**Cell culture insert for 6-well plates, 8 µm pores**

**Who needs it and why**
- Cell biology labs running migration and co-culture work.
- They need a sterile, single-use cup with a porous floor that divides a well into two compartments.
- Some users stand it close to the well's floor. Others hang it higher, over cells growing on that floor.

**What it must do**
- Growth area: at least 4.3 cm².
- Hold 3 ml, with 2 mm or more to spare below the lowest edge.
- Liquid passes between the compartments only through the pores.
- Standing: porous floor 0.8 to 1.2 mm above the well's floor. It must go in as it comes from the pack.
- Hanging: 3 mm or more clear of the well's floor, within 3° of level, with a 4 mm gap beside the cup for a pipette tip.
- Medium must not creep up between cup and well.
- Liquid levels visible through the side.

**Handling**
- Survives 2 N from forceps.
- Users who only stand it can remove whatever serves for hanging, with forceps and at most 15 N, leaving nothing above the rim.

**What it fits**
- Plates of 127.76 x 85.48 mm, six wells at 39.1 mm pitch.
- Wells 35.5 mm across at the top, 34.8 mm at the floor, 17.5 mm deep. Walls 0.8 to 1.4 mm thick, usually 1.1 mm, open behind at the corners between wells.
- The plate's lid must still go on.

**Environment**
- 4 to 37 °C, watery media, brief ethanol.
- Radiation sterilised to SAL 10⁻⁶ (ISO 11137).

**Business**
- 300,000 a year.
- Cost, packed and sterile: €0.80 or less.
- At most 1.3 g each, as it leaves as contaminated waste.

# The design

**Light loads, awkward geometry**

The working loads are tiny. Three millilitres of medium weigh 0.03 N and the cup about 0.01 N. The 2 N from forceps is the real load case. What makes the job hard is that one object must stand inside a 34.8 mm floor and also hang from an edge 35.5 mm across.

I start with the cup. A bore of 24.8 mm gives π × 12.4² = 483 mm², or 4.83 cm². Three millilitres then stand 3,000 / 483 = 6.2 mm deep, so a wall 10 mm high leaves room for a low spot in the rim.

**Standing and hanging with the same part**

A flange or three arms on a centred cup would hang level. But anything centred that rests on the edge must reach past 35.5 mm, and then it can't go down into the well. Every standing user would have to cut it off first. A loose hanging ring avoids that, but adds a second moulding and a second tool against an €0.80 target.

A single hook solves it, because the cup may move sideways. From the foot opposite to the hook's nose the insert measures 15.6 + 18.35 = 33.95 mm, so it drops into the well whole. To hang, it shifts about 3.1 mm toward the hook, and the hook reaches over the edge.

A single hook doesn't hold the cup level by itself. The weight acts inboard of the edge and swings the cup's bottom toward the well's wall. I let it swing until something stops it. Three feet are needed anyway, since three stand without rocking. I place them at 60°, 180° and 300° from the hook, so that two flank it and meet the well's wall. Shelf, leg and two feet then locate the insert, and gravity keeps it there.

The leg bears on the outside of the well's wall 11.1 mm above the soles, and the feet touch at 1.5 mm. Over that 9.6 mm, each 0.1 mm of wall thickness tilts the cup by 0.1 / 9.6, about 0.6°. I set the leg's inner face at 15.75 mm radius, which is level on a 1.1 mm wall. Walls of 0.8 and 1.4 mm then give just under 2° either way.

The shift also makes the pipette gap. Opposite the hook there is about 7 mm beside the wall, and 5 mm at the foot that stands there.

The shelf's underside is 12.3 mm above the soles, so the feet hang 17.5 − 12.3 = 5.2 mm over the well's floor when level.

**The side that comes too close**

Moving the cup toward the hook brings its wall near the well's wall. A plain wall would leave 0.7 to 0.9 mm there, and a narrow gap draws liquid up, in inverse proportion to its width. I cut a recess 5.2 mm high into the outside under the hook, down to 13.1 mm radius. The gap becomes 1.3 to 1.4 mm over most of that height. It costs wall: about 0.65 mm remains behind the recess, so I go no deeper. With its rounded corners it ends about 7.2 mm above the soles, which a full 3 ml just reaches.

**A hook that survives forceps and still snaps off**

Polystyrene suits this. It is clear, cheap, bears the radiation dose and cracks cleanly. Polypropylene would bend and whiten rather than snap, and polycarbonate is dearer and too tough to break neatly.

The neck is 8.6 mm wide and 0.65 mm thick at its root, blended by R0.3 into the rim. With the blend, the thinnest section is about 0.7 mm, with a section modulus of 8.6 × 0.7² / 6 = 0.70 mm³. Its worst handling load is 2 N over the leg, 4 mm out: 8 N·mm / 0.70 = 11 MPa. I allow a factor of two for the corner, which makes 23 MPa against roughly 45 MPa for polystyrene. Pressing on the shelf, 2 mm out, should crack the root at 7 to 8 N.

A root as thick as the 1.2 mm shelf would need (1.2 / 0.7)² = 2.9 times as much, 20 N or more, which is over the limit. A neck 0.4 mm at its thinnest would see 35 MPa before any allowance for the corner, and forceps could snap it by accident.

The root sits in a notch 0.5 mm deep in the rim, with ramps at its ends, so the stub of a clean break stays below the rim. The notch is the cup's lowest edge, 9.5 mm above the membrane.

The leg is 2.6 x 1.5 mm and reaches 4.7 mm below the shelf. A 3° lead-in guides it behind the well's wall, and a relief above the bearing point keeps its root blend off the edge.

**Closing the floor**

Migrating cells need straight pores through a thin film. Track-etched PET gives that: 12 µm thick, 8 µm pores at 100,000 per cm², which is 5% open. Cast or expanded membranes have winding paths. I buy the film on a roll 40 mm wide.

A clamp ring needs another mould, and glue may leach into the medium. I heat-seal the film instead. Under the wall runs an unbroken bead, 0.7 mm wide and 0.2 mm high. A hot ring melts its crest into the film's pores. The two plastics key together rather than fuse, so the seal's strength rests on process control. A step outside the bead takes the melt and clears the trimming knife. The toes start at 14.8 mm radius against 13.1 mm for the bead's edge, which leaves 1.7 mm for ring and knife.

**One impression, two slides**

At 300,000 a year and an assumed 20 s cycle, one impression runs about 1,670 hours. A single-cavity injection mould is enough, and a bigger tool wouldn't pay.

The core forms the bore, the rim and the hook's top. The wall tapers from about 1.36 mm low down to 1.1 mm at the rim, with 0.5° of draft inside and 1° outside. A 1.7 mm wall would bring the insert to about 1.5 g, over the limit. The parting runs under the feet's arms, 1.5 mm above the soles, and the toes taper both ways from there. The recess, the hook's underside and the leg can't be reached along the main pull, so two slides form them and leave sideways. Their outline shows as a panel 0.1 mm deep. Seven 1 mm ejector pins push on the rim and a 1.5 mm one on the shelf. I gate at the hook's nose, so that the knit line falls in full wall opposite.

**Assembly**

1. Mould the housing, clip the gate with the leg held, and remove dust and static.
2. Set it upside down on its rim, with the hook in a pocket of the nest.
3. Lay the web taut on the bead, with the toes through punched holes.
4. Seal, cool, and trim to 26.2 mm in the same nest.
5. Inspect the seal by camera, pack and irradiate.

**Check against the brief**

- Growth area: met, 4.83 cm².
- 3 ml with 2 mm to spare: met, 3.3 mm level and about 2.9 mm at the worst tilt.
- Liquid only through the pores: to be tested. The head is just 60 Pa, but the seal is keyed, not fused.
- Standing height: met with the levels even, 0.99 mm under the film. Not shown for a cup filled before the well: the film then sags, and 0.19 mm uses up the margin. The sag must be worked out for the sealed film's tension before release; if it is more than 0.19 mm, the film must sit higher above the soles.
- Goes in as packed: met, a 34 mm circle in a 34.8 mm floor.
- Hanging clearance: met, about 4.2 mm at the lowest foot on a 0.8 mm wall.
- Level within 3°: met, under 2°. The shelf's draft allows another 0.5° sideways.
- Pipette gap: met, 5 mm at the foot.
- Creeping medium: not met, and to be tested once changed. Below the recess the gap is still about 0.8 mm. An insert standing pushed aside can come as close between two feet, where there is no recess. A higher outside level also defeats the recess. Before release, the cup's outside must change so that the gap stays wide on every side and to above the medium, standing or hanging, without leaving a wall that cracks before the neck does. The model doesn't have this change yet: it still has only the recess under the hook.
- Visible levels: met by clear polystyrene.
- 2 N from forceps: to be tested; I estimate breakage at 3.5 N sideways on the leg, 4 N over it.
- Removal under 15 N with a low stub: to be tested, 7 to 8 N by my estimate. The hook must be pressed down. Bent outward or twisted by its leg, it breaks at the leg and leaves the shelf behind.
- Plate fit: met at the free corners only. Where two wells are nearest, the leg has no room.
- Lid: to be tested. The hook stands 1.2 mm above the well's edge and may lift the lid slightly. The room under the lid must be measured on the plates; if it is less than the hook needs, the shelf must become thinner.
- Temperature, media and ethanol: polystyrene and PET suit them; to be tested on sealed inserts.
- Sterility: to be tested by dose validation.
- Mass: met, about 1,050 mm³ × 1.05 mg/mm³ = 1.1 g.
- Cost: not costed. One moulding, one impression, film from the roll and no glue or ring serve it, but moulding, film, sealing, packing and irradiation must still be priced against the €0.80.

design.py (build123d, millimetres) builds the pieces and their assembly, and ends with product, the parts list, where each made piece names the folder of its shop programs. Its other words: bodies: what moves as one, the first standing still; joins: how the copies of a body hold; order: each copy with the way it comes from, and how far; carries: the load of its use; yearly: how many are made in a year; spec: the ratings, loads, sizes and flows of such a product.

FILE: design.py
"""Cell culture insert for a 6-well plate: it stands on three feet, or hangs by a break-off hook."""
from math import radians, tan

from build123d import *


# Wall. The hook points along +X of the housing, and the toes stand on z = 0.
BORE_R, RIM_R, RIM_ROUND = 12.4, 13.6, 0.2
SEAL_Z, WALL_H = 1.0, 10.0
RIM_Z = SEAL_Z + WALL_H
PARTING_Z = 1.5                     # the wall and the feet are widest here
BORE_DRAFT, WALL_DRAFT, NOSE_DRAFT, SLIDE_DRAFT = 0.5, 1, 0.5, 0.5

# Sealing bead under the wall; the step round it takes the melt and clears the trimming knife
BEAD_W, BEAD_H, BEAD_FLANK, SHOULDER_R = 0.7, 0.2, 30, 13.5

# Panel under the hook, and in it the recess that keeps 1 mm or more from the well's wall, to lessen wicking
PANEL_X, RECESS_X = 11.6, 12.1
PANEL_STEP, RECESS_R = 0.1, 13.1
RECESS_Z, RECESS_H, RECESS_ROUND = 4.7, 5.2, 0.8

# Notch in the rim, which keeps the stub of a broken hook low
NOTCH_Z, NOTCH_ANGLE, RAMP_ANGLE = 10.5, 50, 20

# Hook: the neck breaks at its root, the shelf lies on the well's edge, and the leg drops behind it, toward a free corner between wells.
# It suits a 6-well plate with wells 35.5 across at the top and 34.8 at the floor. The hook is loose, so the well's wall sets the tilt:
# level on a wall of 1.1, within 0.7 degrees on 1.0 to 1.2, within 2 degrees on 0.8 to 1.4.
ROOT_T, ROOT_ROUND = 0.65, 0.3      # the break line
HOOK_W, KNEE_Z, NECK_LEAN = 8.6, 11.3, 18
SHELF_R, SHELF_Z, SHELF_T, NOSE_W = 16.0, 12.3, 1.2, 1.7
HOOK_Z = SHELF_Z + SHELF_T
CREST_ROUND, THROAT_ROUND, NOSE_ROUND, EDGE_ROUND = 1.0, 0.4, 1.5, 0.25
LEG_IN, LEG_OUT, LEG_Z, LEG_T = 15.75, 18.35, 7.6, 1.5
LEG_LEAD, LEG_TOP_ROUND, LEG_TIP_ROUND, LEG_EDGE_ROUND = 3, 0.8, 0.5, 0.3
BEARING_Z, LEG_RELIEF, LEG_ROOT_ROUND = 11.1, 0.5, 0.4    # where the leg bears on the well's wall
RIDGE_X, RIDGE_Z, RIDGE_PITCH, RIDGE_SLANT = 17.15, 9.0, 2.2, 52
RIDGE_L, RIDGE_W, RIDGE_H, RIDGE_DRAFT = 2.5, 0.5, 0.2, 30
DIMPLE_X, DIMPLE_D, DIMPLE_DEPTH = 16.9, 0.8, 0.15

# Feet: two of them flank the hook and bear on the well's wall when the insert hangs
FEET, FOOT_R, FOOT_H = 3, 15.6, 2.85
ARM_R, ARM_W, ARM_T, ARM_DRAFT, GROOVE_W = 15.4, 2.1, 0.8, 10, 0.8
TOE_W, TOE_T, TOE_H, TOE_DRAFT = 2.4, 0.8, 2.1, 3
ARM_ROOT_ROUND, ARM_END_ROUND, GROOVE_ROUND, TOE_ROUND, SOLE_ROUND = 0.8, 0.5, 0.3, 0.3, 0.2

# Ejector marks: evenly round the rim, but for the place that the hook takes, and one on the shelf
MARK_PLACES, MARK_D, MARK_DEPTH = 8, 1.0, 0.05
SHELF_MARK_X, SHELF_MARK_D = 15.2, 1.5

MEMBRANE_T = 0.012


def run(height, angle):
    """How far a face that leans by this angle moves aside over this height."""
    return height * tan(radians(angle))


def nearest(shapes, point):
    return shapes.sort_by_distance(point)[0]


def panel_r(z):
    return RIM_R - PANEL_STEP + run(RIM_Z - z, WALL_DRAFT)


BASE_R = RIM_R + run(RIM_Z - PARTING_Z, WALL_DRAFT)
MOUTH_R = BORE_R + run(WALL_H, BORE_DRAFT)
BEAD_R = BORE_R + BEAD_W
ROOT_R = panel_r(NOTCH_Z)


def wall():
    bead_root = (BEAD_R + run(BEAD_H, BEAD_FLANK), SEAL_Z + BEAD_H)
    with BuildPart() as part:
        with BuildSketch(Plane.XZ) as section:
            Polygon((BORE_R, SEAL_Z), (BEAD_R, SEAL_Z), bead_root, (SHOULDER_R, SEAL_Z + BEAD_H),
                    (BASE_R, PARTING_Z), (RIM_R, RIM_Z), (MOUTH_R, RIM_Z), align=None)
            fillet(section.vertices().group_by(Axis.Y)[-1], RIM_ROUND)
            fillet(nearest(section.vertices(), bead_root), BEAD_H)
        revolve(axis=Axis.Z)
        # Notch with a ramp at each end
        with BuildSketch(Plane.XY.offset(NOTCH_Z)):
            spread = run(SHELF_R, NOTCH_ANGLE / 2)
            Polygon((0, 0), (SHELF_R, -spread), (SHELF_R, spread), align=None)
        extrude(amount=SHELF_T, taper=RAMP_ANGLE - 90, mode=Mode.SUBTRACT)
        # Ejector marks
        with BuildSketch(Plane.XY.offset(RIM_Z)):
            step = 360 / MARK_PLACES
            with PolarLocations((MOUTH_R + RIM_R) / 2, MARK_PLACES - 1, step, 360 - step):
                Circle(MARK_D / 2)
        extrude(amount=-MARK_DEPTH, mode=Mode.SUBTRACT)
    return part.part


def slide_room(x, bottom, top, reach=RIM_R):
    """The room beyond x that the mould's two slides share: it widens from y = 0 the way each of them leaves."""
    with BuildPart() as part:
        with Locations((x, 0, bottom)):
            Box(reach, reach, top - bottom, align=Align.MIN)
        draft(part.faces().filter_by(Plane.XZ, reverse=True), Plane.XZ, SLIDE_DRAFT)
        mirror(about=Plane.XZ)
    return part.part


def relief():
    """What the panel and the recess take from the wall."""
    with BuildPart() as recess:
        with BuildSketch(Plane.XZ):
            with Locations((RECESS_R, RECESS_Z)):
                RectangleRounded(SHELF_R - RECESS_R, RECESS_H, RECESS_ROUND, align=(Align.MIN, Align.CENTER))
        revolve(axis=Axis.Z)
        add(slide_room(RECESS_X, 0, HOOK_Z), mode=Mode.INTERSECT)
    with BuildPart() as part:
        with BuildSketch(Plane.XZ):
            Polygon((panel_r(0), 0), (LEG_OUT, 0), (LEG_OUT, HOOK_Z), (panel_r(HOOK_Z), HOOK_Z), align=None)
        revolve(axis=Axis.Z)
        add(slide_room(PANEL_X, 0, HOOK_Z), mode=Mode.INTERSECT)
        add(recess.part)
    return part.part


def hook_underside():
    """The back of the neck, the underside of the shelf and the leg, oversize above and outside."""
    throat = ROOT_R + run(SHELF_Z - NOTCH_Z, NECK_LEAN)
    tip = LEG_IN + run(BEARING_Z - LEG_Z, LEG_LEAD)
    end, beyond, top = LEG_OUT + 1, LEG_OUT + 2, HOOK_Z + 1
    with BuildPart() as part:
        with BuildSketch(Plane.XZ):
            Polygon((MOUTH_R, NOTCH_Z - 1), (ROOT_R, NOTCH_Z), (throat, SHELF_Z), (beyond, SHELF_Z), (beyond, top), (MOUTH_R, top), align=None)
        revolve(axis=Axis.Z, revolution_arc=NOTCH_ANGLE / 2)
        # Leg: a lead-in for the well's wall, and a relief that keeps the root's blend off the well's edge
        with BuildSketch(Plane.XZ):
            Polygon((tip, LEG_Z), (end, LEG_Z), (end, SHELF_Z), (LEG_IN + LEG_RELIEF, SHELF_Z), (LEG_IN, BEARING_Z), align=None)
        extrude(amount=-LEG_T / 2)
        along_slide = part.faces().filter_by(GeomType.PLANE).filter_by(lambda face: abs(face.normal_at().Y) < 0.01)
        draft(along_slide, Plane.XZ, -SLIDE_DRAFT)
        fillet(nearest(part.edges(), (throat, LEG_T, SHELF_Z)), THROAT_ROUND)
        fillet([nearest(part.edges(), (LEG_IN, LEG_T / 4, z)) for z in (LEG_Z, BEARING_Z)], LEG_TIP_ROUND)
        fillet(nearest(part.edges(), (LEG_IN, LEG_T / 2, NOTCH_Z)), LEG_EDGE_ROUND)
        fillet(nearest(part.edges(), (RIDGE_X, LEG_T / 2, SHELF_Z)), LEG_ROOT_ROUND)
        mirror(about=Plane.XZ)
    return part.part


def hook():
    knee = (ROOT_R - ROOT_T + run(KNEE_Z - NOTCH_Z, WALL_DRAFT), KNEE_Z)
    crest = (knee[0] + run(HOOK_Z - KNEE_Z, NECK_LEAN), HOOK_Z)
    nose = (LEG_OUT - run(HOOK_Z - LEG_Z, NOSE_DRAFT), HOOK_Z)
    with BuildPart() as part:
        # The shelf narrows to a nose over the leg
        with BuildSketch() as plan:
            Circle(SHELF_R)
            Rectangle(LEG_OUT + 1, NOSE_W, align=(Align.MIN, Align.CENTER))
            fillet(plan.vertices().filter_by_position(Axis.X, LEG_IN, SHELF_R), NOSE_ROUND)
            Rectangle(LEG_OUT + 1, HOOK_W, align=(Align.MIN, Align.CENTER), mode=Mode.INTERSECT)
        extrude(amount=HOOK_Z + 1)
        draft(part.faces().filter_by(Plane.XY, reverse=True), Plane.XY.offset(SHELF_Z), WALL_DRAFT)
        # Neck and top follow the wall's curve
        with BuildSketch(Plane.XZ) as section:
            Polygon((knee[0] - run(KNEE_Z, WALL_DRAFT), 0), (LEG_OUT + run(LEG_Z, NOSE_DRAFT), 0), nose, crest, knee, align=None)
            fillet([nearest(section.vertices(), corner) for corner in (knee, crest)], CREST_ROUND)
            fillet(nearest(section.vertices(), nose), LEG_TOP_ROUND)
        revolve(axis=Axis.Z, mode=Mode.INTERSECT)
        fillet(part.edges().group_by(Axis.Z)[-1].filter_by(lambda edge: abs(edge.center().Y) > NOSE_W / 4), EDGE_ROUND)
        # The root is blended into the notch's floor, so that handling doesn't start the break
        with BuildSketch(Plane.XY.offset(NOTCH_Z)):
            Circle(RIM_R + 1)
        extrude(amount=-2)
        fillet(nearest(part.edges(), (ROOT_R - ROOT_T, 0, NOTCH_Z)), ROOT_ROUND)
        add(hook_underside(), mode=Mode.INTERSECT)
        # Two slanting ridges on each side of the leg
        with BuildSketch(Plane.XZ.offset(LEG_T / 2)):
            with Locations((RIDGE_X, RIDGE_Z), (RIDGE_X, RIDGE_Z + RIDGE_PITCH)):
                SlotOverall(RIDGE_L, RIDGE_W, rotation=RIDGE_SLANT)
        mirror(extrude(amount=RIDGE_H, taper=RIDGE_DRAFT), about=Plane.XZ)
        # Ejector mark on the shelf, dimple over the leg
        with BuildSketch(Plane.XY.offset(HOOK_Z)):
            with Locations((SHELF_MARK_X, 0)):
                Circle(SHELF_MARK_D / 2)
        extrude(amount=-MARK_DEPTH, mode=Mode.SUBTRACT)
        with Locations((DIMPLE_X, 0, HOOK_Z - DIMPLE_DEPTH / 2)):
            Cone(DIMPLE_D / 2 - DIMPLE_DEPTH, DIMPLE_D / 2, DIMPLE_DEPTH, mode=Mode.SUBTRACT)
    return part.part


def foot():
    start = BORE_R + BEAD_W / 2
    outward = (Align.MAX, Align.CENTER)
    with BuildPart() as arm:
        # Arm, blended into the wall
        with BuildSketch(Plane.XY.offset(PARTING_Z)) as plan:
            with Locations((ARM_R, 0)):
                Rectangle(ARM_R - start, ARM_W, align=outward)
            with Locations((RIM_R, 0)):
                Rectangle(RIM_R - start, 2 * ARM_W, align=outward)
            fillet(plan.vertices().group_by(Axis.X)[1].sort_by(Axis.Y)[1:3], ARM_ROOT_ROUND)
        extrude(amount=FOOT_H - PARTING_Z, taper=ARM_DRAFT)
        fillet(nearest(arm.edges(), (ARM_R, 0, FOOT_H)), ARM_END_ROUND)
        # A groove leaves a rib along each edge
        with BuildSketch(Plane.YZ) as groove:
            with Locations((0, PARTING_Z + ARM_T)):
                Trapezoid(GROOVE_W + 2 * run(ARM_T, ARM_DRAFT), ARM_T, 90 + ARM_DRAFT, align=(Align.CENTER, Align.MIN))
            fillet(groove.vertices().group_by(Axis.Y)[0], GROOVE_ROUND)
        extrude(amount=FOOT_R, mode=Mode.SUBTRACT)
    with BuildPart() as part:
        # Toe, a little wider than the arm
        with BuildSketch(Plane.XY.offset(PARTING_Z)) as waist:
            with Locations((FOOT_R, 0)):
                RectangleRounded(TOE_T, TOE_W, TOE_ROUND, align=outward)
        extrude(waist.sketch, -PARTING_Z, taper=TOE_DRAFT)
        extrude(waist.sketch, TOE_H - PARTING_Z, taper=TOE_DRAFT)
        fillet(part.faces().filter_by(Plane.XY).edges(), SOLE_ROUND)
        add(arm.part)
    return part.part


def make_housing():
    with BuildPart() as housing:
        add(wall())
        add(relief(), mode=Mode.SUBTRACT)
        add(hook())
        with PolarLocations(0, FEET, start_angle=180):
            add(foot())
    return housing.part


def make_membrane():
    with BuildPart() as membrane:
        with BuildSketch():
            Circle(BEAD_R)
        extrude(amount=MEMBRANE_T)
    return membrane.part


if __name__ == "__main__":
    assembly = Compound(children=[
        Location((0, 0, 0), (0, 0, 180)) * make_housing(),  # Housing-1
        Location((0, 0, SEAL_Z - MEMBRANE_T)) * make_membrane(),  # Membrane-1
    ])

WELL_DEPTH = 17.5                   # of a 6-well plate
DRY_N, MEDIUM_N = 0.011, 0.03       # weights of the insert and of 3 ml of medium
FILLED_N = DRY_N + MEDIUM_N
FORCEPS_N = 2
HOOK_GRIP = [-SHELF_MARK_X, 0, HOOK_Z]
LEG_TOP = [-RIDGE_X, 0, HOOK_Z]
WALL_GRIP = [RIM_R, 0, RIM_Z - 2]

product = {
    "name": "Cell culture insert, 6-well size, standing or hanging, PET membrane 8 um",
    "yearly": 300000,
    "pieces": {
        # The finished insert is packed in a blister and sterilised by radiation; both are left out
        "Housing": {"folder": "housing", "material": "PS medical", "finish": "clear"},
        "Membrane": {"bought": "track-etched PET membrane 0.012 thick, roll 40 wide, pores 8 um, 100000 a cm2, tissue-culture treated",
                     "material": "PET", "finish": "clear", "grams": 0.009},
    },
    "bodies": {"insert": ["Housing-1", "Membrane-1"]},
    # Heat seal: the web, punched to clear the toes, is held taut over the bead; a hot ring melts the bead's crest into
    # the film's pores (PS and PET key together, they do not fuse), and a ring knife on the same axis trims the film at the bead's edge
    "joins": [["Membrane-1", "Housing-1", "weld"]],
    "order": [{"put": ["Housing-1"]}, {"put": ["Membrane-1"], "from": [0, 0, -1], "travel": 5}],
    "carries": [{"on": ["Membrane-1"], "newtons": MEDIUM_N}],
    "spec": {
        "size": [LEG_OUT + FOOT_R, None, HOOK_Z], "grams": 1.1,
        "wetted": ["Housing-1", "Membrane-1"], "meets": ["water"], "range_c": [4, 37],
        # Forceps pressing on the shelf, or over the leg, while the cup is held
        "loads": [{"on": "Housing-1", "newtons": FORCEPS_N, "way": [0, 0, -1], "at": at} for at in (HOOK_GRIP, LEG_TOP)],
        "acts": [
            {"act": "lift", "mate": "blister tray", "from": 0, "to": 15, "grip": "Housing-1", "at": HOOK_GRIP,
             "by": ["weight"], "curve": [[0, 0], [0.2, DRY_N], [15, DRY_N]], "source": "worked"},
            {"act": "hang on the well's edge", "mate": "6-well plate", "from": 0, "to": SHELF_Z, "grip": "Housing-1", "at": WALL_GRIP,
             "by": ["weight"], "curve": [[0, -DRY_N], [SHELF_Z - 0.2, -DRY_N], [SHELF_Z, 0.1]], "source": "worked"},
            {"act": "break the hook off", "mate": "forceps", "from": 0, "to": 0.3, "grip": "Housing-1", "at": HOOK_GRIP, "hold": "Housing-1",
             "by": ["brittle fracture of the neck's root"], "curve": [[0, 0], [0.08, 7], [0.09, 0], [0.3, 0]], "source": "worked"},
            {"act": "stand in the well", "mate": "6-well plate", "from": 0, "to": WELL_DEPTH, "grip": "Housing-1", "at": WALL_GRIP,
             "by": ["weight"], "curve": [[0, -DRY_N], [WELL_DEPTH - 0.2, -DRY_N], [WELL_DEPTH, 0.1]], "source": "worked"},
            # The suction is the medium clinging under the membrane
            {"act": "lift out of the well, filled", "mate": "6-well plate", "from": 0, "to": WELL_DEPTH, "grip": "Housing-1", "at": WALL_GRIP,
             "by": ["weight", "suction"], "curve": [[0, 0], [3, FILLED_N + 0.02], [5, FILLED_N], [WELL_DEPTH, FILLED_N]], "source": "worked"},
        ],
    },
}
